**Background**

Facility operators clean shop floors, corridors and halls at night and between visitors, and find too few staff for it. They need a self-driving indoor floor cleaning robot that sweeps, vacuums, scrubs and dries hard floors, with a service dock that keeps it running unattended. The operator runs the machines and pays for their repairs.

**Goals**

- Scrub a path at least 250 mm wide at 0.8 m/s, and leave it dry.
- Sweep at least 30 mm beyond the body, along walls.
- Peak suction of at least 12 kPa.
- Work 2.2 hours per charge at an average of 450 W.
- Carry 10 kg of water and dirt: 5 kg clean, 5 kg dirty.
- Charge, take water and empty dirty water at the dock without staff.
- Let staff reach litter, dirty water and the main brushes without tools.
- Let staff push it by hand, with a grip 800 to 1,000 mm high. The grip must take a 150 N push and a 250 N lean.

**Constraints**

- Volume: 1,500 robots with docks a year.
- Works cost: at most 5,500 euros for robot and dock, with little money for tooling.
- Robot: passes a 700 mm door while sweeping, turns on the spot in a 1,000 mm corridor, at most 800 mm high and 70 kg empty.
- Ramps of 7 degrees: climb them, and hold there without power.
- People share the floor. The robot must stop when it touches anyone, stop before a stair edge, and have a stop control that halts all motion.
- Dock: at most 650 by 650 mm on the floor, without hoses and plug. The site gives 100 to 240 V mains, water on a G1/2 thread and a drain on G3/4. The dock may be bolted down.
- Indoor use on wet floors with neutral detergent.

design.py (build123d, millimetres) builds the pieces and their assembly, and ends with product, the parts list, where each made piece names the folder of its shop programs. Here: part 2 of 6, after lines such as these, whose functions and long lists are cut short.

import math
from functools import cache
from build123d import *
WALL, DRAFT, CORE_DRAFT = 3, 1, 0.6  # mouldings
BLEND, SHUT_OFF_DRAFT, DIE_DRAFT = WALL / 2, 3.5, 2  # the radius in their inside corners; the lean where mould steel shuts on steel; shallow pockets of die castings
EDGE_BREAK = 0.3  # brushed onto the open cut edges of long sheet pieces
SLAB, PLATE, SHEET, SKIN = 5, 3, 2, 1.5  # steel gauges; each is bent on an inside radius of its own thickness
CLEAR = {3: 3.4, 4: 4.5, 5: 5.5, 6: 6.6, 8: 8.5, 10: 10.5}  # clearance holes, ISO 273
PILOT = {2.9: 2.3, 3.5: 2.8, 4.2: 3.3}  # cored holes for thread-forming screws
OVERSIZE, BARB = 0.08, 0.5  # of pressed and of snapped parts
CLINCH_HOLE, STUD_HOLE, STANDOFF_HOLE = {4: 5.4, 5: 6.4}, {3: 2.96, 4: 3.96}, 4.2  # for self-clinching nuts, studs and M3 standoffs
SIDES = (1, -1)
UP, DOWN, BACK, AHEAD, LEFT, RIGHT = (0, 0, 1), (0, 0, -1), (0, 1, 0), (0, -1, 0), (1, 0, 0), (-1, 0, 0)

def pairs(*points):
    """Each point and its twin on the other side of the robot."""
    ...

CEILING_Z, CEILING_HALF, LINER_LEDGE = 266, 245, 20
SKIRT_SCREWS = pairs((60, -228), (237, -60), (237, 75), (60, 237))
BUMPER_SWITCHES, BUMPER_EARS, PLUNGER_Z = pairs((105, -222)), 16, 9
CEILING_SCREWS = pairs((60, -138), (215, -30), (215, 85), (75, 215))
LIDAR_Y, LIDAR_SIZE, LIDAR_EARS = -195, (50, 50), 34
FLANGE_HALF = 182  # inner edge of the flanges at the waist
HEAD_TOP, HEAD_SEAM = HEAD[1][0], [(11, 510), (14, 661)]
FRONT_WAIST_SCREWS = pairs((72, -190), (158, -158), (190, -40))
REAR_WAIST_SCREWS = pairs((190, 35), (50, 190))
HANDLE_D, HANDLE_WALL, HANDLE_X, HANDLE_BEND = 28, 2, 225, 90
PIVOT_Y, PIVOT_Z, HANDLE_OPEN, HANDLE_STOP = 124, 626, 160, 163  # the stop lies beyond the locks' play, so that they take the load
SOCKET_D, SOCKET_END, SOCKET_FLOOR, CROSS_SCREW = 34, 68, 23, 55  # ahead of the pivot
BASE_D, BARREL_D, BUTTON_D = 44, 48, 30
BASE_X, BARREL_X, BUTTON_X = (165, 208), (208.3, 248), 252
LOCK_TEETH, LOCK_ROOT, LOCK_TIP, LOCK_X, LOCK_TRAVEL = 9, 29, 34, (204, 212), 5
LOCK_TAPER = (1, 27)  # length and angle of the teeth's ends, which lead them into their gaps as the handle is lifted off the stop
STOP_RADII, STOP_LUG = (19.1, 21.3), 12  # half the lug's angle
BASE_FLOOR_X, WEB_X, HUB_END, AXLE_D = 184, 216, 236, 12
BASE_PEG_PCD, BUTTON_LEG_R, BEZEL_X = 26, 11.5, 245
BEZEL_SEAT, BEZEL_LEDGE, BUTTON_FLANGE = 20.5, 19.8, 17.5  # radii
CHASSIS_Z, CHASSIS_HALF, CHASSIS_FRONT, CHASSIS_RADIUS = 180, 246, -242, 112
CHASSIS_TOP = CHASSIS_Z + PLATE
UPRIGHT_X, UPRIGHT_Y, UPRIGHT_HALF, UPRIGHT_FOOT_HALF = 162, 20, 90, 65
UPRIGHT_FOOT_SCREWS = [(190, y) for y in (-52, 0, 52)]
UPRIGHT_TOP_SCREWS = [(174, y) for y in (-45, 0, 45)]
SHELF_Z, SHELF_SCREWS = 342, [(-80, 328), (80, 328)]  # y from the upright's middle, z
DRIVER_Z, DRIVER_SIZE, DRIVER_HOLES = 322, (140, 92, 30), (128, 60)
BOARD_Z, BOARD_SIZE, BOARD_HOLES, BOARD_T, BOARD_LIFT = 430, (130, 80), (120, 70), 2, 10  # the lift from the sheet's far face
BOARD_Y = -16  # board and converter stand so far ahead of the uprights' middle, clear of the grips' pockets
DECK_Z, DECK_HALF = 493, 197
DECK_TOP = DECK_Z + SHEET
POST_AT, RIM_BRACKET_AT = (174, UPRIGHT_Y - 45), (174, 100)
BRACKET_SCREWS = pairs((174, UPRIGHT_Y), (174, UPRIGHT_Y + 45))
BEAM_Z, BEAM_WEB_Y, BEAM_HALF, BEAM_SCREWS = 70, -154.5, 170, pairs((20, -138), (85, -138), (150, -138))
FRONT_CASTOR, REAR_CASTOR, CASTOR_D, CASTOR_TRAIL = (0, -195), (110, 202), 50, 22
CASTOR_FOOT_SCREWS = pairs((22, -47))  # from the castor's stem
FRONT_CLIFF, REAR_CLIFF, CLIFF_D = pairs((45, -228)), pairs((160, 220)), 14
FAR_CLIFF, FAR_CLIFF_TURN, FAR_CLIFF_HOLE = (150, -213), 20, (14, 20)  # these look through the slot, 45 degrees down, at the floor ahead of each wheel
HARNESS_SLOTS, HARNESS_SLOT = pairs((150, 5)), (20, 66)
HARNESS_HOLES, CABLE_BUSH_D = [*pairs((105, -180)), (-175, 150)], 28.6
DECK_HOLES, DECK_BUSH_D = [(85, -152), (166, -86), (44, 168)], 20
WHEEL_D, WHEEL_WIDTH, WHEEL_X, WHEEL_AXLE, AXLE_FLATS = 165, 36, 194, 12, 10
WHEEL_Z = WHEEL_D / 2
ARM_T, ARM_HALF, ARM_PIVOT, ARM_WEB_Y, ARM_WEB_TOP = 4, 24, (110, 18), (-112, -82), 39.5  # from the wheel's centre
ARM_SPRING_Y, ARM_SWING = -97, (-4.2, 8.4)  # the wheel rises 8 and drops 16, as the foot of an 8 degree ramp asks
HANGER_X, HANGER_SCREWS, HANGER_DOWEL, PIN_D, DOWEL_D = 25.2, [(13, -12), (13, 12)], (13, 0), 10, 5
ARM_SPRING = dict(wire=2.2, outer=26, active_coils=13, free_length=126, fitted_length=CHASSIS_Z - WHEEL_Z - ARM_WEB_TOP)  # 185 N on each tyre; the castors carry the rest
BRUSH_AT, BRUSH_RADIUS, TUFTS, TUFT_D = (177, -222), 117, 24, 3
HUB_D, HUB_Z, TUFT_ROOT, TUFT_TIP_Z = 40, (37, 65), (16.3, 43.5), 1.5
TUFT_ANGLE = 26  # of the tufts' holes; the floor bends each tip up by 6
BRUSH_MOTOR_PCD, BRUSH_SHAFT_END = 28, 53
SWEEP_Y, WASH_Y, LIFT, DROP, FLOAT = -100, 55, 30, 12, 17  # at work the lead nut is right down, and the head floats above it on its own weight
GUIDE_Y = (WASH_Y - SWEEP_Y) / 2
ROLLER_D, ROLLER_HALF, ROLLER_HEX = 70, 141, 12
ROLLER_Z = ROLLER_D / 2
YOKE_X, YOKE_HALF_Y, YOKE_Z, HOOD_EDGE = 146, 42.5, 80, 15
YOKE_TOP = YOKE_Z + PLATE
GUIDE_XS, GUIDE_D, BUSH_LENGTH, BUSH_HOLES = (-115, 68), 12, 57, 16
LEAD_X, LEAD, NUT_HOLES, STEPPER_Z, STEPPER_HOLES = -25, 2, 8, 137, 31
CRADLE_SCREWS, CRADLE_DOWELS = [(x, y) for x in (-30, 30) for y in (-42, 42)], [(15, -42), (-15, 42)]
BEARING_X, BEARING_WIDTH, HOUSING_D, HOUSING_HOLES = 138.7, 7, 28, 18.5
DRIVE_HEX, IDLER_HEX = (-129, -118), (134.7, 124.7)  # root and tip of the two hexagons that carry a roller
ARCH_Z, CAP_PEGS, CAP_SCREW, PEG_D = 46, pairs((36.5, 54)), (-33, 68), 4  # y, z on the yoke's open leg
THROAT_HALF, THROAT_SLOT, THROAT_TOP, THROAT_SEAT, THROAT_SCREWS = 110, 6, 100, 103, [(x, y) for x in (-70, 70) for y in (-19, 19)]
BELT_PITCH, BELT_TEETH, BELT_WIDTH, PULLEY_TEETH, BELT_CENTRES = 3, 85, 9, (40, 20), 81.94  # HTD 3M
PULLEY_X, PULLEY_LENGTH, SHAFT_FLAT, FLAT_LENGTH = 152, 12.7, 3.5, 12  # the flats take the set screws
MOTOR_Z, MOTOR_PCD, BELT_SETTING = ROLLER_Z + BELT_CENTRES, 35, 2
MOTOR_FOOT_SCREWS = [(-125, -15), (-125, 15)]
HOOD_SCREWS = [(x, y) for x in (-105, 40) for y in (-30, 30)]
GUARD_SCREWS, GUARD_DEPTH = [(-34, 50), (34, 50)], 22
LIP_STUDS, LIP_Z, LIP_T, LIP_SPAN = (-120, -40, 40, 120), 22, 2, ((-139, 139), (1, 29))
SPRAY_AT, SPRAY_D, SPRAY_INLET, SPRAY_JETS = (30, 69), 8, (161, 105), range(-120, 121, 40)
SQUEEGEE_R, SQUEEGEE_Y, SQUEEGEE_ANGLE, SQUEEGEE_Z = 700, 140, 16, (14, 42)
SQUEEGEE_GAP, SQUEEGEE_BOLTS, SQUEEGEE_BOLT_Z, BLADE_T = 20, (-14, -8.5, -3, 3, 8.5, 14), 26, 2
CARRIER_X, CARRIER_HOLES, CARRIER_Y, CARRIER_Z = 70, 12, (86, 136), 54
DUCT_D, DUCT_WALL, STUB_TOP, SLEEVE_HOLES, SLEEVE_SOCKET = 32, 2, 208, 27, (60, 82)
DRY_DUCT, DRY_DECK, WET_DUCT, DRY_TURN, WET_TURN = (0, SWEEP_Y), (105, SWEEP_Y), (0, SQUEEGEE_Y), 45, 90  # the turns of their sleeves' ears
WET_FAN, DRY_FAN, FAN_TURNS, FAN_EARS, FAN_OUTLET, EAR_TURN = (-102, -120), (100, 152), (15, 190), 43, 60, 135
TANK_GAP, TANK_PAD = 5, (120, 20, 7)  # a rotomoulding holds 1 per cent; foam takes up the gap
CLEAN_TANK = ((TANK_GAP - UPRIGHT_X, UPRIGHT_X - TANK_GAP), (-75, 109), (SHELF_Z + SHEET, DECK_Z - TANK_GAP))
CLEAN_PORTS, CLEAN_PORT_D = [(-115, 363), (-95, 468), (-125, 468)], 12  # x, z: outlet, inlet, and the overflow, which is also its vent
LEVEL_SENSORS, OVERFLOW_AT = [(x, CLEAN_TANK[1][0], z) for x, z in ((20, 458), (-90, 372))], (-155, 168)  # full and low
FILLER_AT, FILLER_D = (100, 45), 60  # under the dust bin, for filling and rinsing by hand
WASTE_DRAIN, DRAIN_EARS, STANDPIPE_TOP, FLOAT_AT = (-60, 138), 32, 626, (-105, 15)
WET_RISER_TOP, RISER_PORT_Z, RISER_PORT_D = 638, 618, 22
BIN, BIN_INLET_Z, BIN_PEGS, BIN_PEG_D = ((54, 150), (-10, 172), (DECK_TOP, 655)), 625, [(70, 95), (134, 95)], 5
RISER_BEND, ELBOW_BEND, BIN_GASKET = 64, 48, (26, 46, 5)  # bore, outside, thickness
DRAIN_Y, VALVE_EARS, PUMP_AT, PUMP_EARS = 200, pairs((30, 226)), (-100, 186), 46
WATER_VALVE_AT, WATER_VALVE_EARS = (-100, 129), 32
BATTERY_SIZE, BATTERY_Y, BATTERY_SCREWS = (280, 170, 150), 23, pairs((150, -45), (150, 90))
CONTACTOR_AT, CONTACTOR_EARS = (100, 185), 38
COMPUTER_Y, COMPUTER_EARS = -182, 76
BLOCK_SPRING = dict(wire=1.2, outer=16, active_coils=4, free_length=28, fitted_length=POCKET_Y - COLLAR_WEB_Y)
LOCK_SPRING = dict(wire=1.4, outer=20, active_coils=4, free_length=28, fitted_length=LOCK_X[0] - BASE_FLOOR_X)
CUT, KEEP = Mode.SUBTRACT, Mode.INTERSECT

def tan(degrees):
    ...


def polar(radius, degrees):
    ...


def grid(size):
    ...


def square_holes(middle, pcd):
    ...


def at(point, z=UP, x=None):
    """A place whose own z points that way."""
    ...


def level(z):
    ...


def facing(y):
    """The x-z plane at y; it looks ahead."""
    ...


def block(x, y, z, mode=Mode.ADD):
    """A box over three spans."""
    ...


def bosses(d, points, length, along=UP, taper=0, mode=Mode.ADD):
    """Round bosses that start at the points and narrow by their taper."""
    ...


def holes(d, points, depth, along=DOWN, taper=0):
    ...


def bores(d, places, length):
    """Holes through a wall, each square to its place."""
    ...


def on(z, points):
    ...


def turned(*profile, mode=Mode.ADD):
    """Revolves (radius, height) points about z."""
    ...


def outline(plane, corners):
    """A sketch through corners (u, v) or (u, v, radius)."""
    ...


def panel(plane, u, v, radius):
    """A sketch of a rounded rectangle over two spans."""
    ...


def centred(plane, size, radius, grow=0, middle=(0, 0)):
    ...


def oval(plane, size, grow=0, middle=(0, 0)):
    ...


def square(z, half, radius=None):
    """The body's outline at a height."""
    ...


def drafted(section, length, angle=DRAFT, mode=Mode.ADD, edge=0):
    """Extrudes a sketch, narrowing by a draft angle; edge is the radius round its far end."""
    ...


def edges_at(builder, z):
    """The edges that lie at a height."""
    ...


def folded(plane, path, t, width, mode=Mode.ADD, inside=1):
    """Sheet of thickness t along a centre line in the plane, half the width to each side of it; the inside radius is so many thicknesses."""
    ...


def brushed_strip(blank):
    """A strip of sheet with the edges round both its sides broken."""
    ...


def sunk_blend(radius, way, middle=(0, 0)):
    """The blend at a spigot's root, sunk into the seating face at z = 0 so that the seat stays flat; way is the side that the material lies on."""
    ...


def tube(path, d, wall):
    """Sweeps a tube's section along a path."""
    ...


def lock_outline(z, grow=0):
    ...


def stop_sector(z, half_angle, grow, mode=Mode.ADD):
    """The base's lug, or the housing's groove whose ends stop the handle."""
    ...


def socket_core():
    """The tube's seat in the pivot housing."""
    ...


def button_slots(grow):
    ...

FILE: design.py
def make_pivot_housing():
    z0, z1 = BARREL_X
    with BuildPart() as housing:
        turned((0, z0), (BARREL_D / 2 - 0.4, z0), (BARREL_D / 2, HANDLE_X), (BARREL_D / 2 - 0.5, z1 - 1.5), (BARREL_D / 2 - 2, z1), (0, z1))
        bosses(SOCKET_D, [(10, 0, HANDLE_X)], SOCKET_END - 10, LEFT)
        with BuildSketch(Plane.YZ.offset(10)) as root, Locations((0, HANDLE_X)):  # the socket flares into the barrel
            Ellipse(BARREL_D / 2 - 2.6, SOCKET_D / 2 - 0.6)
        with BuildSketch(Plane.YZ.offset(CROSS_SCREW - 18)) as neck, Locations((0, HANDLE_X)):
            Ellipse(SOCKET_D / 2 - 0.3, SOCKET_D / 2 - 0.6)
        loft([root.sketch, neck.sketch], ruled=True)
        block((0, 80), (-20, 20), (z0 - 5, z0), CUT)
        block((-BARREL_D / 2 - 0.1, -BARREL_D / 2 + 1), (-2.2, 2.2), (HANDLE_X - 2.9, HANDLE_X + 2.9))  # pad for the gate
        add(socket_core(), mode=CUT)
        turned((0, z1), (BEZEL_SEAT + (z1 - BEZEL_X) * tan(DIE_DRAFT), z1), (BEZEL_SEAT, BEZEL_X), (BEZEL_LEDGE, BEZEL_X), (19.3, WEB_X), (9, WEB_X), (8.6, HUB_END), (0, HUB_END), mode=CUT)
        drafted(lock_outline(z0, 0.25), LOCK_X[1] - z0, mode=CUT)
        stop_sector(z0, HANDLE_STOP + STOP_LUG, 0.25, CUT)
        holes(AXLE_D + 0.1, [(0, 0, LOCK_X[1])], z1 - z0, UP, -CORE_DRAFT)
        legs, d = button_slots(0.3)
        holes(d, on(LOCK_X[1], legs), WEB_X - LOCK_X[1], UP, -DIE_DRAFT)
        holes(CLEAR[4], [(CROSS_SCREW, 0, z1)], z1 - z0)
        holes(8.4, [(CROSS_SCREW, 0, HANDLE_X + SOCKET_D / 2 - 0.8)], 5, UP)
    return housing.part


def make_pivot_lock():
    """Its teeth bridge base and housing; pushed wholly into the base, it frees the handle."""
    with BuildPart() as lock:
        length, angle = LOCK_TAPER
        extrude(lock_outline(LOCK_X[0]), LOCK_X[1] - LOCK_X[0] - length)
        drafted(lock_outline(LOCK_X[1] - length), length, angle)
        holes(AXLE_D + 0.3, [(0, 0, LOCK_X[1])], 10)
    return lock.part


def make_pivot_button():
    skirt = BEZEL_X - 2
    with BuildPart() as button:
        turned((0, BUTTON_X - 0.5), (10, BUTTON_X - 0.5), (10.5, BUTTON_X), (13.5, BUTTON_X), (BUTTON_D / 2 - 0.2, BUTTON_X - 1.3), (BUTTON_D / 2, BEZEL_X), (BUTTON_FLANGE, BEZEL_X), (BUTTON_FLANGE, skirt), (12.6, skirt), (12.4, BUTTON_X - 3), (0, BUTTON_X - 3))
        legs, d = button_slots(0)
        bosses(d + 0.5, on(BUTTON_X - 2.5, legs), BUTTON_X - 2.5 - LOCK_X[1], DOWN, CORE_DRAFT)
        bosses(4, [(0, 0, BUTTON_X - 2)], BUTTON_X - 2 - (AXLE_TOP + LOCK_TRAVEL), DOWN, DRAFT)  # meets the axle's head at the end of the stroke
    return button.part


def make_pivot_bezel():
    with BuildPart() as bezel:
        turned((BUTTON_D / 2 + 0.3, BEZEL_X), (BEZEL_SEAT - 0.05, BEZEL_X), (BEZEL_SEAT - 0.05, BARREL_X[1]), (BUTTON_D / 2 + 1.5, BARREL_X[1]), (BUTTON_D / 2 + 0.3, BARREL_X[1] - 1))
    return bezel.part


AXLE_TIP, AXLE_TOP, AXLE_THREAD = UPRIGHT_X - 10.5, HUB_END + 3.3, 16
AXLE_SHANK = [(3.2, AXLE_TIP), (4, AXLE_TIP + 0.8), (4, BASE_FLOOR_X), (AXLE_D / 2 - 0.5, BASE_FLOOR_X), (AXLE_D / 2, BASE_FLOOR_X + 0.5), (AXLE_D / 2, AXLE_TOP - 3), (8.5, AXLE_TOP - 3)]
AXLE_HEAD, SPANNER_HOLES = [(8, AXLE_TOP), (8.5, AXLE_TOP - 0.5)], [(0, side * 5.5, AXLE_TOP) for side in SIDES]


def make_pivot_axle():
    """A shoulder bolt: the shoulder clamps the base to the bracket, and the head keeps the housing on."""
    with BuildPart() as axle:
        turned((0, AXLE_TIP), *AXLE_SHANK, *AXLE_HEAD[::-1], (0, AXLE_TOP))
        holes(2.5, SPANNER_HOLES, 1.5)
    return axle.part


def handle_bracket(side):
    x, (top_x, top_y) = UPRIGHT_X + PLATE / 2, RIM_BRACKET_AT
    foot = (UPRIGHT_Y - 14, UPRIGHT_Y + 59)
    with BuildPart() as bracket:
        folded(Plane.XZ, [(FLANGE_HALF - 1, DECK_TOP + PLATE / 2), (x, DECK_TOP + PLATE / 2), (x, HEAD_TOP - PLATE / 2), (FLANGE_HALF, HEAD_TOP - PLATE / 2)], PLATE, 400)
        extrude(outline(Plane.YZ, [(foot[0], DECK_TOP), (foot[1], DECK_TOP), (foot[1], 520, 10), (PIVOT_Y + 22, 600, 20), (PIVOT_Y + 22, 644, 6), (top_y + 16, 646, 3), (top_y + 16, HEAD_TOP),
                                   (top_y - 16, HEAD_TOP), (top_y - 16, 630, 20), (foot[0], 520, 20)]), 200, mode=KEEP)
        holes(CLEAR[5], on(DECK_TOP, BRACKET_SCREWS[::2]), PLATE, UP)
        holes(5, [(top_x, top_y, HEAD_TOP)], PLATE)
        holes(CLEAR[8], [(UPRIGHT_X, PIVOT_Y, PIVOT_Z)], PLATE, LEFT)
        holes(6.1, [(UPRIGHT_X, y, z) for y, z in square_holes((PIVOT_Y, PIVOT_Z), BASE_PEG_PCD)], PLATE, LEFT)
        if side < 0:
            mirror(about=Plane.YZ, mode=Mode.REPLACE)
    return bracket.part


def make_left_handle_bracket():
    return handle_bracket(1)


def make_right_handle_bracket():
    return handle_bracket(-1)


# ---------------------------------------------------------------- frame

WHEELS = [Location((side * WHEEL_X, 0, WHEEL_Z)) for side in SIDES]
HANGERS = [wheel * Location((0, ARM_PIVOT[0], 0), (0, 0, turn)) for wheel in WHEELS for turn in (0, 180)]
UPRIGHTS = [Location((0, UPRIGHT_Y, 0), (0, 0, turn)) for turn in (0, 180)]
HEADS = [Location((0, SWEEP_Y, 0)), Location((0, WASH_Y, 0), (0, 0, 180))]
CRADLE = Location((0, SWEEP_Y + GUIDE_Y, 0))
REAR_CASTORS = pairs(REAR_CASTOR)


def spots(places, points):
    """Where the points of a piece lie, for each of its places."""
    return [((p := (place * Pos(*point)).position).X, p.Y) for place in places for point in points]


def ears(middle, half, turn=0):
    u, v = polar(half, turn)
    return [(middle[0] + side * u, middle[1] + side * v) for side in SIDES]


HUNG_SCREWS = BEAM_SCREWS + spots(HANGERS, HANGER_SCREWS) + spots([CRADLE], CRADLE_SCREWS)
CASTOR_SCREWS = spots([Pos(*p) for p in REAR_CASTORS], CASTOR_FOOT_SCREWS)
GUIDES = spots(HEADS, [(x, GUIDE_Y) for x in GUIDE_XS])
SPRING_RODS = spots(WHEELS, [(0, ARM_SPRING_Y)])
UPRIGHT_SCREWS = spots(UPRIGHTS, UPRIGHT_FOOT_SCREWS)
DOWELS = spots(HANGERS, [HANGER_DOWEL]) + spots([CRADLE], CRADLE_DOWELS)
SLEEVE_SCREWS = ears(DRY_DUCT, SLEEVE_HOLES, DRY_TURN) + ears(WET_DUCT, SLEEVE_HOLES, WET_TURN)
FANS = [Location((*middle, DECK_Z), (0, 0, turn)) for middle, turn in zip((WET_FAN, DRY_FAN), FAN_TURNS)]
EXHAUSTS = spots(FANS, [(FAN_OUTLET, 0)])
LIDAR_SCREWS = ears((0, LIDAR_Y), LIDAR_EARS)
UNIT_SCREWS = VALVE_EARS + ears(PUMP_AT, PUMP_EARS) + ears(WATER_VALVE_AT, WATER_VALVE_EARS) + ears(CONTACTOR_AT, CONTACTOR_EARS) + [p for middle in BUMPER_SWITCHES for p in ears(middle, BUMPER_EARS)]


def make_chassis():
    with BuildPart() as chassis:
        extrude(panel(level(CHASSIS_Z), (-CHASSIS_HALF, CHASSIS_HALF), (CHASSIS_FRONT, CHASSIS_HALF), CHASSIS_RADIUS), PLATE)
        extrude(panel(level(CHASSIS_Z), (-21, 21), (178, 260), 3), PLATE, mode=CUT)  # drain valve
        for middle in HARNESS_SLOTS:
            extrude(centred(level(CHASSIS_Z), HARNESS_SLOT, 8, middle=middle), PLATE, mode=CUT)
        extrude(centred(level(CHASSIS_Z), LIDAR_SIZE, 8, 0.5, (0, LIDAR_Y)), PLATE, mode=CUT)  # the lidar comes out downward
        for d, points in ((DOWEL_D, DOWELS), (CLEAR[6], GUIDES + SPRING_RODS), (CLINCH_HOLE[5], UPRIGHT_SCREWS + BATTERY_SCREWS + HUNG_SCREWS + CASTOR_SCREWS),
                          (4, SKIRT_SCREWS + SLEEVE_SCREWS + UNIT_SCREWS + LIDAR_SCREWS), (DUCT_D + 1, [DRY_DUCT, WET_DUCT, *EXHAUSTS]), (CLIFF_D, REAR_CLIFF),
                          (CABLE_BUSH_D, HARNESS_HOLES), (CLEAN_PORT_D, [OVERFLOW_AT])):
            holes(d, on(CHASSIS_TOP, points), PLATE)
    return chassis.part


BRUSHES = pairs(BRUSH_AT)
BRUSH_MOTOR_SCREWS = [p for middle in BRUSHES for p in square_holes(middle, BRUSH_MOTOR_PCD)]


def make_front_beam():
    """Carries the front castor and both side brush motors."""
    (x, y), pad, low, high = BRUSH_AT, 19.5, BEAM_Z + PLATE / 2, CHASSIS_Z - PLATE / 2
    with BuildPart() as beam:
        folded(Plane.YZ, [(y - pad, low), (BEAM_WEB_Y, low), (BEAM_WEB_Y, high), (BEAM_SCREWS[0][1] + 10, high)], PLATE, 2 * (x + pad))
        left = [(BEAM_HALF, -120), (BEAM_HALF, -175, 10), (x + pad, -205, 20), (x + pad, y - pad, pad)]
        extrude(outline(level(BEAM_Z), left + [(-u, *rest) for u, *rest in left[::-1]]), CHASSIS_Z - BEAM_Z, mode=KEEP)
        for d, points in ((22.2, BRUSHES), (CLEAR[3], BRUSH_MOTOR_SCREWS), (CLEAR[10], [FRONT_CASTOR]), (CLIFF_D, FRONT_CLIFF)):
            holes(d, on(BEAM_Z, points), PLATE, UP)
        holes(CLEAR[5], on(CHASSIS_Z, BEAM_SCREWS), PLATE)
    return beam.part


def make_castor_bracket():
    low, high, web = BEAM_Z + SLAB / 2, CHASSIS_Z - SLAB / 2, -27
    with BuildPart() as bracket:
        folded(Plane.YZ, [(20, low), (web, low), (web, high), (web - 37, high)], SLAB, 66)
        fillet(bracket.edges().filter_by(Axis.Z).group_by(Axis.Y)[-1], 15)
        holes(CLEAR[10], [(0, 0, BEAM_Z)], SLAB, UP)
        holes(CLEAR[5], on(CHASSIS_Z, CASTOR_FOOT_SCREWS), SLAB)
    return bracket.part


DRIVER_STUDS = [(y, DRIVER_Z + z) for y, z in grid(DRIVER_HOLES)]
BOARD_SCREWS = [(y + side * BOARD_Y, BOARD_Z + z) for y, z in grid(BOARD_HOLES) for side in SIDES]  # one set for each side of the robot


def make_upright():
    """A side wall of the frame; the electronics hang on its outside."""
    x, low, high = UPRIGHT_X + SHEET / 2, CHASSIS_TOP + SHEET / 2, DECK_Z - SHEET / 2
    with BuildPart() as upright:
        folded(Plane.XZ, [(198, low), (x, low), (x, high), (FLANGE_HALF, high)], SHEET, 2 * UPRIGHT_HALF)
        half = [(UPRIGHT_FOOT_HALF, CHASSIS_TOP), (UPRIGHT_FOOT_HALF, 270, 20), (UPRIGHT_HALF, 305, 20), (UPRIGHT_HALF, DECK_Z - 12, 5), (54, DECK_Z - 9, 3), (54, DECK_Z)]
        extrude(outline(Plane.YZ, half + [(-u, *rest) for u, *rest in half[::-1]]), 200, mode=KEEP)
        extrude(centred(Plane.YZ, (96, 56), 10, middle=(0, 232)), UPRIGHT_X + SHEET, mode=CUT)  # harness
        holes(CLEAR[5], on(CHASSIS_TOP, UPRIGHT_FOOT_SCREWS), SHEET, UP)
        holes(CLINCH_HOLE[5], on(DECK_Z, UPRIGHT_TOP_SCREWS), SHEET)
        for d, points in ((CLEAR[4], SHELF_SCREWS), (STUD_HOLE[4], DRIVER_STUDS), (STANDOFF_HOLE, BOARD_SCREWS)):
            holes(d, [(UPRIGHT_X, y, z) for y, z in points], SHEET, LEFT)
    return upright.part


def make_tank_shelf():
    """Ties the uprights together over the battery; its lips keep the clean tank."""
    x, z, (y0, y1), gap = UPRIGHT_X - SHEET / 2, SHELF_Z + SHEET / 2, CLEAN_TANK[1], TANK_GAP + SHEET / 2
    with BuildPart() as shelf:
        with Locations((0, UPRIGHT_Y)):
            add(folded(Plane.XZ, [(x, z - 23), (x, z), (-x, z), (-x, z - 23)], SHEET, 2 * UPRIGHT_HALF, Mode.PRIVATE))
        folded(Plane.YZ, [(y0 - gap, z + 34), (y0 - gap, z), (y1 + gap, z), (y1 + gap, z + 34)], SHEET, 130)
        holes(CLINCH_HOLE[4], [(-UPRIGHT_X, UPRIGHT_Y + y, h) for y, h in SHELF_SCREWS], 2 * UPRIGHT_X, LEFT)
    return shelf.part


COMPUTER_STUDS = ears((0, COMPUTER_Y), COMPUTER_EARS)
FAR_CLIFFS = [Location((side * FAR_CLIFF[0], FAR_CLIFF[1], CEILING_Z + SKIN), (0, 0, side * FAR_CLIFF_TURN)) for side in SIDES]


def make_ceiling():
    """The black plate over the scanner slot; the tapered shells stand on it."""
    with BuildPart() as ceiling:
        extrude(square(CEILING_Z, CEILING_HALF), SKIN)
        opening = [(135, -128, 20), (206, -60, 20), (206, 206, 115), (44, 206, 4), (40, 221, 6)]
        extrude(outline(level(CEILING_Z), opening + [(-u, v, r) for u, v, r in opening[::-1]]), SKIN, mode=CUT)
        for place in FAR_CLIFFS:
            extrude(place * centred(Plane.XY, FAR_CLIFF_HOLE, 3), -SKIN, mode=CUT)
        holes(3.9, on(CEILING_Z, CEILING_SCREWS), SKIN, UP)
        holes(STUD_HOLE[4], on(CEILING_Z, COMPUTER_STUDS), SKIN, UP)
    return ceiling.part


FAN_STUDS = spots(FANS, ears((0, 0), FAN_EARS, EAR_TURN)) + ears(WASTE_DRAIN, DRAIN_EARS, EAR_TURN)  # the last two hold the drain stub
SLEEVE_STUDS = ears(DRY_DECK, SLEEVE_HOLES)


def make_upper_deck():
    with BuildPart() as deck:
        extrude(square(DECK_Z, DECK_HALF), SHEET)
        for side in SIDES:  # the grips' pockets slide in from behind
            extrude(outline(level(DECK_Z), [(side * x, *rest) for x, *rest in ((210, 76), (183, 66, 2), (174, 82, 10), (166, 118, 30), (143, 152, 10), (143, 210), (210, 210))]), SHEET, dir=UP, mode=CUT)
        for d, points in ((CLINCH_HOLE[4], FRONT_WAIST_SCREWS + REAR_WAIST_SCREWS), (STUD_HOLE[4], FAN_STUDS + SLEEVE_STUDS), (CLEAR[5], spots(UPRIGHTS, UPRIGHT_TOP_SCREWS) + BIN_PEGS),
                          (48, [WET_DUCT, WET_FAN, WASTE_DRAIN]), (DUCT_D + 2, [DRY_DECK, DRY_FAN]), (DECK_BUSH_D, DECK_HOLES), (FILLER_D + 16, [FILLER_AT])):
            holes(d, on(DECK_TOP, points), SHEET)
    return deck.part


TAP_DRILL, TAP_DEPTH, DRILL_DEPTH = {5: 4.2, 6: 5}, 12, 16
POST_LENGTH = HEAD_TOP - DECK_TOP
POST_STUD, POST_RELIEF = [(1.9, -10), (2.5, -9.4), (2.5, 0), (5.5, 0), (6, 0.5)], (1.9, -2, 0)
POST_HEAD = [(5.5, POST_LENGTH), (6, POST_LENGTH - 0.5)]


def relief(radius, z0, z1):
    """A turned groove down to a radius."""
    turned((radius, z0), (20, z0), (20, z1), (radius, z1), mode=CUT)


def tapped(d, z, along):
    """A blind thread in a rod's end."""
    holes(d, [(0, 0, z)], TAP_DEPTH, along)
    holes(TAP_DRILL[d], [(0, 0, z)], DRILL_DEPTH, along)


def make_post():
    with BuildPart() as post:
        turned((0, POST_STUD[0][1]), *POST_STUD, *POST_HEAD[::-1], (0, POST_LENGTH))
        relief(*POST_RELIEF)
        tapped(5, POST_LENGTH, DOWN)
    return post.part


# ---------------------------------------------------------------- wheel suspension, from the wheel's centre

def make_wheel_arm():
    x, z, (front, rear), (py, pz) = ARM_HALF - ARM_T / 2, ARM_WEB_TOP - ARM_T / 2, ARM_WEB_Y, ARM_PIVOT
    with BuildPart() as arm:
        folded(Plane.XZ, [(x, -20), (x, z), (-x, z), (-x, -20)], ARM_T, 260)
        side = [(front, ARM_WEB_TOP), (rear, ARM_WEB_TOP), (rear, 20, 4), (py + 15, pz + 14, 12), (py + 15, pz - 14, 12), (22, -17, 30), (-22, -17, 30), (front, 2, 10)]
        extrude(outline(Plane.YZ, side), ARM_HALF, both=True, mode=KEEP)
        block((-ARM_HALF, ARM_HALF), (-AXLE_FLATS / 2 - 0.05, AXLE_FLATS / 2 + 0.05), (-20, 0), CUT)  # dropout for the flatted axle
        with BuildSketch(Plane.YZ):
            Circle(WHEEL_AXLE / 2 + 0.05)
            Rectangle(AXLE_FLATS + 0.1, 20, mode=KEEP)
        extrude(amount=ARM_HALF, both=True, mode=CUT)
        holes(PIN_D + 2, [(-ARM_HALF, py, pz)], 2 * ARM_HALF, LEFT)
        with BuildSketch(level(ARM_WEB_TOP)):
            with Locations((0, ARM_SPRING_Y)):
                SlotOverall(13, 9, rotation=90)
        extrude(amount=-ARM_T, mode=CUT)
    return arm.part


def make_arm_hanger():
    x, top, pz = HANGER_X + PLATE / 2, CHASSIS_Z - WHEEL_Z, ARM_PIVOT[1]
    with BuildPart() as hanger:
        folded(Plane.XZ, [(x, pz - 14), (x, top - PLATE / 2), (3, top - PLATE / 2)], PLATE, 42)
        fillet(hanger.edges().filter_by(Axis.X).group_by(Axis.Z)[0], 14)
        holes(PIN_D, [(HANGER_X, 0, pz)], PLATE, LEFT)
        holes(CLEAR[5], on(top, HANGER_SCREWS), PLATE)
        holes(DOWEL_D + 0.1, on(top, [HANGER_DOWEL]), PLATE)
    return hanger.part


PIN_GRIP, PIN_R = 2 * (HANGER_X + PLATE) + 0.3, PIN_D / 2 - 0.025
PIN_SHANK, PIN_HEAD = [(PIN_R - 0.8, -PIN_GRIP - 4), (PIN_R, -PIN_GRIP - 3.2), (PIN_R, 0), (7, 0)], [(6.5, 3), (7, 2.5)]
PIN_GROOVE = (4, -PIN_GRIP - 1.05, -PIN_GRIP)  # DIN 6799, size 8


def make_arm_pin():
    with BuildPart() as pin:
        turned((0, PIN_SHANK[0][1]), *PIN_SHANK, *PIN_HEAD[::-1], (0, PIN_HEAD[0][1]))
        relief(*PIN_GROOVE)
    return pin.part


def under_chassis(face_z, swing, radius):
    """How far under the chassis a face of the arm's web meets the front edge of a round stop on the rod."""
    (py, pz), slope = ARM_PIVOT, tan(swing)
    return round(CHASSIS_Z - WHEEL_Z - pz - (face_z - pz) * math.hypot(1, slope) + (py - ARM_SPRING_Y + radius) * slope, 2)


ROD_R, STOP_WASHER = 10, (6.4, 18, 1.6)
ROD_BUMP = under_chassis(ARM_WEB_TOP, ARM_SWING[0], ROD_R - 0.5)
ROD_DROOP = under_chassis(ARM_WEB_TOP - ARM_T, ARM_SWING[1], STOP_WASHER[1] / 2)
ROD_SHANK = [(2.3, -ROD_DROOP - 11), (3, -ROD_DROOP - 10.3), (3, -ROD_DROOP), (4, -ROD_DROOP), (4, -ROD_BUMP), (ROD_R - 0.5, -ROD_BUMP), (ROD_R, -ROD_BUMP + 0.5)]
ROD_HEAD, ROD_RELIEF = [(ROD_R - 0.5, 0), (ROD_R, -0.5)], (2.3, -ROD_DROOP - 2, -ROD_DROOP)


def make_spring_rod():
    """Guides the spring; its shoulder and the washer under it end the arm's swing."""
    with BuildPart() as rod:
        turned((0, ROD_SHANK[0][1]), *ROD_SHANK, *ROD_HEAD[::-1], (0, 0))
        relief(*ROD_RELIEF)
        tapped(6, 0, DOWN)
    return rod.part


def spring(wire, outer, fitted_length, **rest):
    with BuildPart() as coil:
        turned((outer / 2 - wire, 0), (outer / 2, 0), (outer / 2, fitted_length), (outer / 2 - wire, fitted_length))
    return coil.part


def make_arm_spring():
    return spring(**ARM_SPRING)


def make_lock_spring():
    return spring(**LOCK_SPRING)


def make_block_spring():
    return spring(**BLOCK_SPRING)


# ---------------------------------------------------------------- side brush

TUFT_PLACE = at((TUFT_ROOT[0], 0, TUFT_ROOT[1]), (1, 0, -tan(TUFT_ANGLE)))
TUFT_PLACES = [Rot(0, 0, k * 360 / TUFTS) * TUFT_PLACE for k in range(TUFTS)]


def make_brush_hub(drilled=True):
    (z0, z1), r = HUB_Z, HUB_D / 2
    with BuildPart() as hub:
        turned((r - 3.8, z0), (r, z0), (r - 0.5, z1), (0, z1), (0, BRUSH_SHAFT_END - 3), (6.6, BRUSH_SHAFT_END - 3), (6.9, z1 - 3), (r - 4.2, z1 - 3))
        fillet(edges_at(hub, z1 - 3).filter_by(GeomType.CIRCLE), BLEND)
        with BuildSketch(level(z1)) as seat:  # for the motor's flatted shaft
            Circle(4.13)
            with Locations((-2, 0)):
                Rectangle(10.26, 10, mode=KEEP)
        drafted(seat.sketch, BRUSH_SHAFT_END - z1, CORE_DRAFT, CUT)
        holes(CLEAR[4], [(0, 0, z1)], 20)
        if drilled:
            bores(TUFT_D + 0.1, TUFT_PLACES, 12)
    return hub.part


def make_tuft():
    """Straight in its hole, and from there as the floor bends it."""
    with BuildPart() as tuft:
        with BuildLine() as path:
            root = Line((0, 0, 0), (0, 0, 12))
            TangentArc(root @ 1, Plane(TUFT_PLACE).to_local_coords(Vector(BRUSH_RADIUS, 0, TUFT_TIP_Z)), tangent=UP)
        with BuildSketch() as section:
            Circle(TUFT_D / 2)
        sweep(section.sketch, path.wire())
    return tuft.part


# ---------------------------------------------------------------- cleaning heads and their lifts

BUSH_SCREWS = [(x, GUIDE_Y + side * BUSH_HOLES) for x in GUIDE_XS for side in SIDES]
FLOAT_PINS = ears((LEAD_X, GUIDE_Y), NUT_HOLES, 90)
CARRIER_SCREWS = [(side * CARRIER_X + k * CARRIER_HOLES, CARRIER_Y[0]) for side in SIDES for k in SIDES]
CARRIER_BOSSES = [(x, CARRIER_Y[1]) for x, y in CARRIER_SCREWS]

def throat_slot(z, t):
    """The sweeper's outlet: a slot along the roller, with a round hole for litter over the point of its chevron."""
    with BuildSketch(level(z)) as slot:
        SlotOverall(2 * THROAT_HALF - 8, THROAT_SLOT)
        Circle(DUCT_D / 2 - 1.5)
    extrude(slot.sketch, t, mode=CUT)


def yoke(wet):
    """The head's backbone: one leg carries the roller's drive, the other is open for the roller and takes its cap, and three fingers reach to the guides and the lead nut."""
    x, z = YOKE_X - PLATE / 2, YOKE_Z + PLATE / 2
    with BuildPart() as frame:
        folded(Plane.XZ, [(x, ARCH_Z), (x, z), (-x, z), (-x, HOOD_EDGE)], PLATE, 2 * YOKE_HALF_Y)
        fillet(frame.edges().filter_by(Axis.X).group_by(Axis.Z)[0], 8)
        for u, half, reach in [(u, 18, 23) for u in GUIDE_XS] + [(LEAD_X, 20, 17)]:
            extrude(panel(level(YOKE_Z), (u - half, u + half), (30, GUIDE_Y + reach), 8), PLATE)
        with BuildSketch(level(YOKE_Z)):  # for the lead screw and the two float pins
            with Locations((LEAD_X, GUIDE_Y)):
                Circle(4.75)
                SlotCenterToCenter(2 * NUT_HOLES + 0.4, 4.4, rotation=90)
        extrude(amount=PLATE, mode=CUT)
        for d, points in ((GUIDE_D + 1, [(u, GUIDE_Y) for u in GUIDE_XS]), (4, BUSH_SCREWS + MOTOR_FOOT_SCREWS + HOOD_SCREWS + ([(-u, WASH_Y - v) for u, v in CARRIER_SCREWS] if wet else THROAT_SCREWS))):
            holes(d, on(YOKE_TOP, points), PLATE)
        for d, points in ((HOUSING_D + 0.4, [(0, ROLLER_Z)]), (4, ears((0, ROLLER_Z), HOUSING_HOLES) + GUARD_SCREWS)):
            holes(d, [(-YOKE_X, y, h) for y, h in points], PLATE, LEFT)
        for d, points in ((ROLLER_D + 1, [(0, ROLLER_Z)]), (PEG_D + 0.2, CAP_PEGS), (4, [CAP_SCREW])):
            holes(d, [(YOKE_X, y, h) for y, h in points], PLATE, RIGHT)
        if wet:
            holes(SPRAY_D + 0.2, [(-YOKE_X, *SPRAY_AT)], 2 * YOKE_X, LEFT)
        else:
            throat_slot(YOKE_Z, PLATE)
    return frame.part


def make_sweep_yoke():
    return yoke(False)


def make_wash_yoke():
    return yoke(True)


def hood(wet):
    y, z = YOKE_HALF_Y - SKIN / 2, YOKE_Z - SKIN / 2
    with BuildPart() as cover:
        folded(Plane.YZ, [(y, HOOD_EDGE), (y, z), (-y, z), (-y, HOOD_EDGE)], SKIN, 2 * (YOKE_X - 2 * PLATE - 0.5))
        holes(CLEAR[4], on(YOKE_Z, HOOD_SCREWS), SKIN)
        holes(6.5, on(YOKE_Z, MOTOR_FOOT_SCREWS + ([(-u, WASH_Y - v) for u, v in CARRIER_SCREWS] if wet else THROAT_SCREWS)), SKIN)  # room for screw tips
        holes(STUD_HOLE[3], [(x, YOKE_HALF_Y, LIP_Z) for x in LIP_STUDS], SKIN, AHEAD)
        if not wet:
            throat_slot(YOKE_Z, -SKIN)
    return cover.part


def brushed_hood(wet):
    """The hand that changes a roller meets its lower edges."""
    with BuildPart() as cover:
        add(hood(wet))
        chamfer(cover.edges().group_by(Axis.Z)[0].filter_by(Axis.X), EDGE_BREAK)
    return cover.part


def make_sweep_hood():
    return brushed_hood(False)


def make_wash_hood():
    return brushed_hood(True)


def throat_body(inset):
    """The channel over the slot, which grows from both ends to the middle; with an inset, the room inside it."""
    end, middle = THROAT_HALF - inset, DUCT_D / 2 + 4
    quarter = [(middle, DUCT_D / 2 - inset, 20), (end, 7.5 - inset, 4 - inset)]
    half = quarter + [(u, -v, r) for u, v, r in quarter[::-1]]
    roof = [(end + 1, YOKE_TOP), (end + 1, YOKE_TOP + 6 - inset), (middle, THROAT_TOP - inset, 20)]
    with BuildPart() as body:
        drafted(outline(level(YOKE_TOP), half + [(-u, -v, r) for u, v, r in half]), THROAT_TOP - YOKE_TOP + 1, 2)
        extrude(outline(Plane.XZ, roof + [(-u, *rest) for u, *rest in roof[::-1]]), DUCT_D, both=True, mode=KEEP)
        fillet(body.edges(Select.NEW).filter_by(lambda e: (e @ 0.5).Z > YOKE_TOP + 1), 3.5 - inset)
    return body.part


def make_suction_throat():
    with BuildPart() as throat:
        extrude(centred(level(YOKE_TOP), (2 * THROAT_HALF + 6, 50), 8), PLATE)
        add(throat_body(0))
        bosses(DUCT_D + 5.5, [(0, 0, YOKE_TOP)], THROAT_SEAT + 15 - YOKE_TOP, UP, DRAFT)
        fillet(throat.faces().filter_by(Plane.XY).sort_by(SortBy.AREA)[-2:].sort_by(Axis.Z)[-1].inner_wires()[0].edges(), 1)
        add(throat_body(2.5), mode=CUT)
        holes(DUCT_D, [(0, 0, YOKE_TOP)], THROAT_SEAT - YOKE_TOP - 2.5, UP, DRAFT)
        holes(DUCT_D - 3, [(0, 0, THROAT_SEAT)], 3)
        holes(DUCT_D + 0.1, [(0, 0, THROAT_SEAT)], 15, UP, -0.5)
        holes(CLEAR[4], on(YOKE_TOP, THROAT_SCREWS), PLATE, UP)
    return throat.part


def make_floor_lip():
    with BuildPart() as lip:
        extrude(panel(facing(YOKE_HALF_Y), *LIP_SPAN, 1), -LIP_T)
        holes(CLEAR[3], [(x, YOKE_HALF_Y, LIP_Z) for x in LIP_STUDS], LIP_T, BACK)
    return lip.part


def lip_strap_as_cut():
    with BuildPart() as strap:
        extrude(panel(facing(YOKE_HALF_Y + LIP_T), LIP_SPAN[0], (LIP_Z - 7, LIP_Z + 7), 2), -SKIN)
        holes(CLEAR[3], [(x, YOKE_HALF_Y + LIP_T, LIP_Z) for x in LIP_STUDS], SKIN, BACK)
    return strap.part


def make_lip_strap():
    return brushed_strip(lip_strap_as_cut())


MOTOR_SCREWS = square_holes((0, MOTOR_Z), MOTOR_PCD)


def make_motor_bracket():
    x, z = -YOKE_X + PLATE / 2, YOKE_TOP + PLATE / 2
    with BuildPart() as bracket:
        folded(Plane.XZ, [(x, MOTOR_Z + 23), (x, z), (MOTOR_FOOT_SCREWS[0][0] + 9, z)], PLATE, 46)
        fillet(bracket.edges().filter_by(Axis.X).group_by(Axis.Z)[-1], 14)
        with BuildSketch(Plane.YZ.offset(-YOKE_X)):  # the motor slides up to tension the belt
            for d, points in ((22.2, [(0, MOTOR_Z)]), (CLEAR[3], MOTOR_SCREWS)):
                with Locations(*points):
                    SlotCenterToCenter(BELT_SETTING, d, rotation=90)
        extrude(amount=PLATE, mode=CUT)
        holes(CLEAR[4], on(YOKE_TOP, MOTOR_FOOT_SCREWS), PLATE, UP)
    return bracket.part


HOUSING_DEPTH, CAP_DEPTH, BEARING_SEAT, BEARING_RELIEF = YOKE_X - BEARING_X + BEARING_WIDTH + 2, YOKE_X - BEARING_X + 2, 22 - OVERSIZE, 18


def bearing_nose(z, depth, bored):
    """The seat for 608 bearings under a flange, about a height; it reaches into the roller's end."""
    seat = BEARING_SEAT / 2
    with BuildPart(mode=Mode.PRIVATE) as nose:
        turned((seat - 0.4, 0), (HOUSING_D / 2, 0), (HOUSING_D / 2, -PLATE), (HOUSING_D / 2 - 0.4, -depth), (seat + 0.5, -depth), (seat - 0.15, -depth + 2))
        if bored:
            holes(BEARING_SEAT, [(0, 0, 0)], depth)
    with Locations((0, z)):
        add(nose.part)


def make_bearing_housing(bored=True):
    """For the two bearings of the roller's shaft; z = 0 is the outside of the yoke's leg."""
    with BuildPart() as housing:
        with BuildSketch():
            Circle(HOUSING_D / 2 + 3)
            SlotCenterToCenter(2 * HOUSING_HOLES, 10)
        extrude(amount=PLATE)
        bearing_nose(0, HOUSING_DEPTH, bored)
        holes(BEARING_RELIEF, [(0, 0, 0)], PLATE, UP)
        holes(CLEAR[4], on(0, ears((0, 0), HOUSING_HOLES)), PLATE, UP)
    return housing.part


def make_roller_cap(bored=True):
    """Shuts the yoke's open leg, on two pegs and one thumb screw; z = 0 is the outside of the leg, and y the height."""
    w, top = YOKE_HALF_Y, CAP_PEGS[0][1] + 7
    with BuildPart() as cap:
        extrude(outline(Plane.XY, [(-w, HOOD_EDGE, 8), (w, HOOD_EDGE, 8), (w, top, 4), (-18, top, 4), (-24, CAP_SCREW[1] + 8, 4), (-w, CAP_SCREW[1] + 8, 6)]), PLATE)
        bearing_nose(ROLLER_Z, CAP_DEPTH, bored)
        sunk_blend(HOUSING_D / 2, 1, (0, ROLLER_Z))
        bosses(BEARING_RELIEF + 6, [(0, ROLLER_Z, PLATE)], 2, UP, 10)  # shut over the idler's end, which it keeps in and clean
        holes(BEARING_RELIEF, [(0, ROLLER_Z, 0)], IDLER_END - YOKE_X + 0.3, UP, DRAFT)
        bosses(PEG_D, on(0, CAP_PEGS), PLATE, DOWN, 2)
        holes(CLEAR[4], on(0, [CAP_SCREW]), PLATE, UP)
    return cap.part


SHAFT_END, IDLER_END = -PULLEY_X - PULLEY_LENGTH, YOKE_X + 2
SHAFT_GROOVE = (3.8, BEARING_X + 7, BEARING_X + 7.9)  # DIN 471, size 8
JOURNAL_R = {-1: 4.004, 1: 3.996}  # for 608 bearings: 8 m5 by the belt, 8 g6 in the cap


def journal(end, shoulder, hexagon):
    """A stub's profile from its outer end to the root of its hexagon."""
    way = math.copysign(1, end)
    return [(JOURNAL_R[way] - 0.5, end), (JOURNAL_R[way], end - way * 0.5), (JOURNAL_R[way], shoulder), (5.5, shoulder), (5.5, hexagon[0]), (7, hexagon[0])]


def lead_in(hexagon):
    root, tip = hexagon
    return [(5, tip), (7, tip + math.copysign(2, root))]


SHAFT_JOURNAL, IDLER_JOURNAL = journal(SHAFT_END, BEARING_WIDTH - BEARING_X, DRIVE_HEX), journal(IDLER_END, BEARING_X, IDLER_HEX)


def stub(profile, hexagon):
    """Turned from hexagon bar."""
    with BuildSketch() as bar:
        RegularPolygon(ROLLER_HEX / 2, 6, major_radius=False)
    extrude(bar.sketch, 200, both=True)
    turned((0, profile[0][1]), *profile, *lead_in(hexagon)[::-1], (0, hexagon[1]), mode=KEEP)


def make_roller_shaft():
    """It stays in the head with pulley and belt; the roller is pushed on its hexagon."""
    with BuildPart() as shaft:
        stub(SHAFT_JOURNAL, DRIVE_HEX)
        block((-SHAFT_FLAT, -5), (-5, 5), (SHAFT_END, SHAFT_END + FLAT_LENGTH), CUT)
    return shaft.part


def make_idler_stub():
    with BuildPart() as idler:
        stub(IDLER_JOURNAL, IDLER_HEX)
        relief(*SHAFT_GROOVE)
    return idler.part


def guard_outline(grow):
    """Round both pulleys, in the plane of the belt."""
    with BuildSketch() as sketch:
        with Locations((0, (ROLLER_Z + 3 + MOTOR_Z) / 2)):
            SlotCenterToCenter(BELT_CENTRES - 3, 2 * (25.5 + grow), rotation=90)
    return sketch.sketch


def make_belt_guard():
    t = 2
    with BuildPart() as guard:
        drafted(guard_outline(t), GUARD_DEPTH, edge=1.5 * t)
        with BuildSketch():
            with Locations((0, GUARD_SCREWS[0][1])):
                SlotCenterToCenter(2 * GUARD_SCREWS[1][0], 12)
        extrude(amount=t)
        drafted(guard_outline(0), GUARD_DEPTH - t, mode=CUT, edge=t / 2)
        holes(CLEAR[4], on(0, GUARD_SCREWS), t, UP)
    return guard.part


GUIDE_LENGTH, GUIDE_HEAD = CHASSIS_Z - YOKE_Z + DROP, CHASSIS_Z - YOKE_TOP - BUSH_LENGTH - LIFT
GUIDE_R = GUIDE_D / 2 - 0.02
GUIDE_SHANK = [(GUIDE_R - 0.8, -GUIDE_LENGTH), (GUIDE_R, 0.8 - GUIDE_LENGTH), (GUIDE_R, -GUIDE_HEAD), (ROD_HEAD[1][0], -GUIDE_HEAD)]


def make_guide_rod():
    """Its head stops the lift at the top; a washer under its foot stops it at the bottom."""
    with BuildPart() as rod:
        turned((0, -GUIDE_LENGTH), *GUIDE_SHANK, *ROD_HEAD[::-1], (0, 0))
        tapped(6, 0, DOWN)
        tapped(6, -GUIDE_LENGTH, UP)
    return rod.part


STEPPER_SCREWS = [(side * LEAD_X + u, v) for side in SIDES for u, v in grid((STEPPER_HOLES, STEPPER_HOLES))]


def make_lift_cradle():
    y, low, high = 28, STEPPER_Z - PLATE / 2, CHASSIS_Z - PLATE / 2
    with BuildPart() as cradle:
        folded(Plane.YZ, [(y + 22, high), (y, high), (y, low), (-y, low), (-y, high), (-y - 22, high)], PLATE, 96)
        holes(22.2, on(STEPPER_Z, ears((0, 0), LEAD_X)), PLATE)
        holes(CLEAR[3], on(STEPPER_Z, STEPPER_SCREWS), PLATE)
        holes(CLEAR[5], on(CHASSIS_Z, CRADLE_SCREWS), PLATE)
        near, far = CRADLE_DOWELS  # one dowel places it; the other, in a slot that points at the first, clocks it
        holes(DOWEL_D + 0.1, on(CHASSIS_Z, [near]), PLATE)
        with BuildSketch(level(CHASSIS_Z)), Locations(far):
            SlotOverall(DOWEL_D + 1.1, DOWEL_D + 0.1, rotation=math.degrees(math.atan2(far[1] - near[1], far[0] - near[0])))
        extrude(amount=-PLATE, mode=CUT)
    return cradle.part


def pipe(d, wall, length):
    with BuildPart() as piece:
        with BuildSketch():
            Circle(d / 2)
            Circle(d / 2 - wall, mode=CUT)
        extrude(amount=length)
    return piece.part


SQUEEGEE_SEAT = SQUEEGEE_Z[1] + 3
STUB_WALL, STUB_TIP = 1.5, [(DUCT_D / 2 - 0.8, 0), (DUCT_D / 2, -2.5)]  # the tip leads into the O-ring
DRY_STUB, WET_STUB = STUB_TOP - THROAT_SEAT, STUB_TOP - SQUEEGEE_SEAT


def duct_stub(length):
    r = DUCT_D / 2
    with BuildPart() as piece:
        turned((r - STUB_WALL, 0), (r, 0), *[(u, length + z) for u, z in STUB_TIP[::-1]], (r - STUB_WALL, length))
    return piece.part


def make_dry_stub():
    return duct_stub(DRY_STUB)


def make_wet_stub():
    return duct_stub(WET_STUB)


SPRAY_BEND, SPRAY_WALL, JET_D = 12, 1, 1.2
SPRAY_PATH = [(-YOKE_X, *SPRAY_AT), (SPRAY_INLET[0], *SPRAY_AT), (SPRAY_INLET[0], SPRAY_AT[0], SPRAY_INLET[1])]


def make_spray_bar():
    with BuildPart() as bar:
        with BuildLine() as path:
            FilletPolyline(*SPRAY_PATH, radius=SPRAY_BEND)
        tube(path.wire(), SPRAY_D, SPRAY_WALL)
        holes(JET_D, [(x, *SPRAY_AT) for x in SPRAY_JETS], SPRAY_D)
    return bar.part


SQUEEGEE_CENTRE = Location((0, SQUEEGEE_Y - SQUEEGEE_R, 0))


def along_squeegee(corners, angle, mode=Mode.ADD):
    """Sweeps a section (distance behind the squeegee's middle line, z, and any radius) along its arc, so far to each side."""
    section = Rot(0, 0, 90 - angle) * outline(Plane.XZ, [(SQUEEGEE_R + u, *rest) for u, *rest in corners])
    return revolve(SQUEEGEE_CENTRE * section, Axis(SQUEEGEE_CENTRE.position, UP), 2 * angle, mode=mode)


def squeegee_bolts(offset, way=1):
    return [SQUEEGEE_CENTRE * Rot(0, 0, angle) * at((0, SQUEEGEE_R + offset, SQUEEGEE_BOLT_Z), (0, way, 0)) for angle in SQUEEGEE_BOLTS]


def bolt_holes():
    bores(CLEAR[4], squeegee_bolts(0), 50)


CHANNEL_WALL, CHANNEL_DRAFT = 2.7, 0.7


def channel_outline(z, inset):
    """The squeegee's channel under its top plate, or with an inset the room inside."""
    angle = SQUEEGEE_ANGLE - math.degrees(inset / SQUEEGEE_R)
    with BuildSketch(level(z)) as channel:
        with BuildLine():
            CenterArc(SQUEEGEE_CENTRE.position, SQUEEGEE_R, 90 - angle, 2 * angle)
        trace(line_width=SQUEEGEE_GAP - 2 * inset)
        fillet(channel.vertices(), 2.2)
    return channel.sketch


def make_squeegee_body(drilled=True):
    z0, z1 = SQUEEGEE_Z
    with BuildPart() as body:
        along_squeegee([(-20, z1 - WALL), (20, z1 - WALL), (20, z1), (-20, z1)], SQUEEGEE_ANGLE + 0.2)
        drafted(channel_outline(z1 - WALL, -0.05), z0 - z1 + WALL, CHANNEL_DRAFT)  # the walls that carry the blades
        fillet(body.faces().filter_by(Plane.XY).sort_by(Axis.Z)[1].inner_wires()[0].edges(), BLEND)
        drafted(channel_outline(z0, CHANNEL_WALL), z1 - WALL - z0, CHANNEL_DRAFT, CUT, BLEND)
        half = [(SQUEEGEE_GAP / 2 - CHANNEL_WALL - (z - z0) * tan(CHANNEL_DRAFT), z) for z in (z0, z1 - WALL)]
        along_squeegee(half + [(-u, z) for u, z in half[::-1]], 1.2, CUT)  # the blends stop short of the suction port
        bosses(DUCT_D + 6, [(*WET_DUCT, z1)], 20, UP, DRAFT)
        bosses(9, on(z1, CARRIER_BOSSES), CARRIER_Z - z1, UP, DRAFT)
        holes(DUCT_D + 0.1, [(*WET_DUCT, SQUEEGEE_SEAT)], 20, UP, -0.5)
        holes(DUCT_D - 3, [(*WET_DUCT, z1)], 5, UP)
        extrude(oval(level(z1), (28, 13.6), middle=WET_DUCT), -WALL, mode=CUT)
        holes(PILOT[4.2] + 0.1, on(CARRIER_Z, CARRIER_BOSSES), CARRIER_Z - z1 + 0.5, DOWN, CORE_DRAFT)
        if drilled:
            bolt_holes()
    return body.part


BLADE_Z, STRAP_Z, BLADE_ANGLE = (0.5, 37), (18, 34), SQUEEGEE_ANGLE - 0.2
BLADE_NOTCHES, NOTCH_SIZE = range(-12, 13, 4), (5, 7)


def squeegee_strip(offset, t, z):
    with BuildPart() as strip:
        along_squeegee([(offset, z[0]), (offset + t, z[0]), (offset + t, z[1]), (offset, z[1])], BLADE_ANGLE)
        bolt_holes()
    return strip.part


def make_front_blade():
    """Notches let the water in between the blades."""
    with BuildPart() as blade:
        add(squeegee_strip(-SQUEEGEE_GAP / 2 - BLADE_T, BLADE_T, BLADE_Z))
        with Locations(*[SQUEEGEE_CENTRE * Rot(0, 0, angle) * Pos(0, SQUEEGEE_R, BLADE_Z[0]) for angle in BLADE_NOTCHES]):
            Box(NOTCH_SIZE[0], 40, 2 * NOTCH_SIZE[1], mode=CUT)
    return blade.part


def make_rear_blade():
    return squeegee_strip(SQUEEGEE_GAP / 2, BLADE_T, BLADE_Z)


def make_front_strap():
    return brushed_strip(squeegee_strip(-SQUEEGEE_GAP / 2 - BLADE_T - SKIN, SKIN, STRAP_Z))


def make_rear_strap():
    return brushed_strip(squeegee_strip(SQUEEGEE_GAP / 2 + BLADE_T, SKIN, STRAP_Z))


def make_squeegee_carrier():
    high, low, web = YOKE_TOP + PLATE / 2, CARRIER_Z + PLATE / 2, 108
    with BuildPart() as carrier:
        folded(Plane.YZ, [(CARRIER_Y[0] - 8, high), (web, high), (web, low), (CARRIER_Y[1] + 8, low)], PLATE, 2 * CARRIER_HOLES + 16)
        holes(CLEAR[4], on(YOKE_TOP, ears((0, CARRIER_Y[0]), CARRIER_HOLES)) + on(CARRIER_Z, ears((0, CARRIER_Y[1]), CARRIER_HOLES)), PLATE, UP)
    return carrier.part


# ---------------------------------------------------------------- air and water

def make_duct_sleeve():
    """One pipe slides in its lower half through an O-ring; the next is bonded into its upper half."""
    (seat, top), r = SLEEVE_SOCKET, DUCT_D / 2
    with BuildPart() as sleeve:
        with BuildSketch():
            Circle(r + 6)
            SlotCenterToCenter(2 * SLEEVE_HOLES, 12)
        extrude(amount=PLATE)
        bosses(2 * r + 10, [(0, 0, PLATE)], 3, UP, DRAFT)
        bosses(2 * r + 7.6, [(0, 0, PLATE)], top - PLATE, UP, 0.6)
        fillet(edges_at(sleeve, PLATE + 3).sort_by(SortBy.RADIUS)[0], 1)
        fillet(edges_at(sleeve, PLATE).filter_by(lambda e: e.is_closed), 0.8)
        turned((0, 0), (r + 2.15, 0), (r + 2.15, 3), (r + 0.8, 3), (r + 0.35, seat - 3), (r - 2, seat - 3), (r - 2, seat), (r + 0.02, seat), (r + 0.23, top), (0, top), mode=CUT)
        holes(CLEAR[4], on(0, ears((0, 0), SLEEVE_HOLES)), PLATE, UP)
    return sleeve.part


RISER_Z, FAN_SOCKET, FAN_OUTLET_DROP = CHASSIS_TOP + SLEEVE_SOCKET[0], 12, 44
EXHAUST_Z = CHASSIS_Z - 4  # both fans blow out under the chassis
WET_RISER, STANDPIPE, EXHAUST = [(DUCT_D, DUCT_WALL, length) for length in (WET_RISER_TOP - RISER_Z, STANDPIPE_TOP - DECK_Z + FAN_SOCKET, DECK_Z - FAN_OUTLET_DROP - EXHAUST_Z)]
DRY_PATH = [(*DRY_DUCT, RISER_Z), (*DRY_DUCT, 320), (*DRY_DECK, 440), (*DRY_DECK, DECK_TOP + 25)]
RISER_LEAD_IN = 0.8
BIN_FACE_Y = BIN[1][0] + (BIN[2][1] - BIN_INLET_Z) * tan(CORE_DRAFT)
ELBOW_PATH = [(*DRY_DECK, DECK_TOP + SLEEVE_SOCKET[0]), (*DRY_DECK, BIN_INLET_Z), (DRY_DECK[0], BIN_FACE_Y - 0.7 * BIN_GASKET[2], BIN_INLET_Z)]


def make_wet_riser():
    """Its top is plugged; two ports throw the water against the tank's walls."""
    with BuildPart() as riser:
        add(pipe(*WET_RISER))
        holes(RISER_PORT_D, [(-DUCT_D, 0, RISER_PORT_Z - RISER_Z)], 2 * DUCT_D, LEFT)
    return riser.part


def make_exhaust_pipe():
    return pipe(*EXHAUST)


def make_standpipe():
    return pipe(*STANDPIPE)


def bent_duct(corners, radius):
    with BuildPart() as duct:
        with BuildLine() as path:
            FilletPolyline(*corners, radius=radius)
        tube(path.wire(), DUCT_D, DUCT_WALL)
    return duct.part


def make_dry_riser():
    """Its chamfered ends lead into the sleeve and the O-ring."""
    with BuildPart() as riser:
        add(bent_duct(DRY_PATH, RISER_BEND))
        chamfer([end.outer_wire().edge() for end in riser.faces().filter_by(GeomType.PLANE)], RISER_LEAD_IN)
    return riser.part


def make_dry_elbow():
    """Its mouth lies on the dust bin's gasket, so the bin lifts straight out."""
    return bent_duct(ELBOW_PATH, ELBOW_BEND)
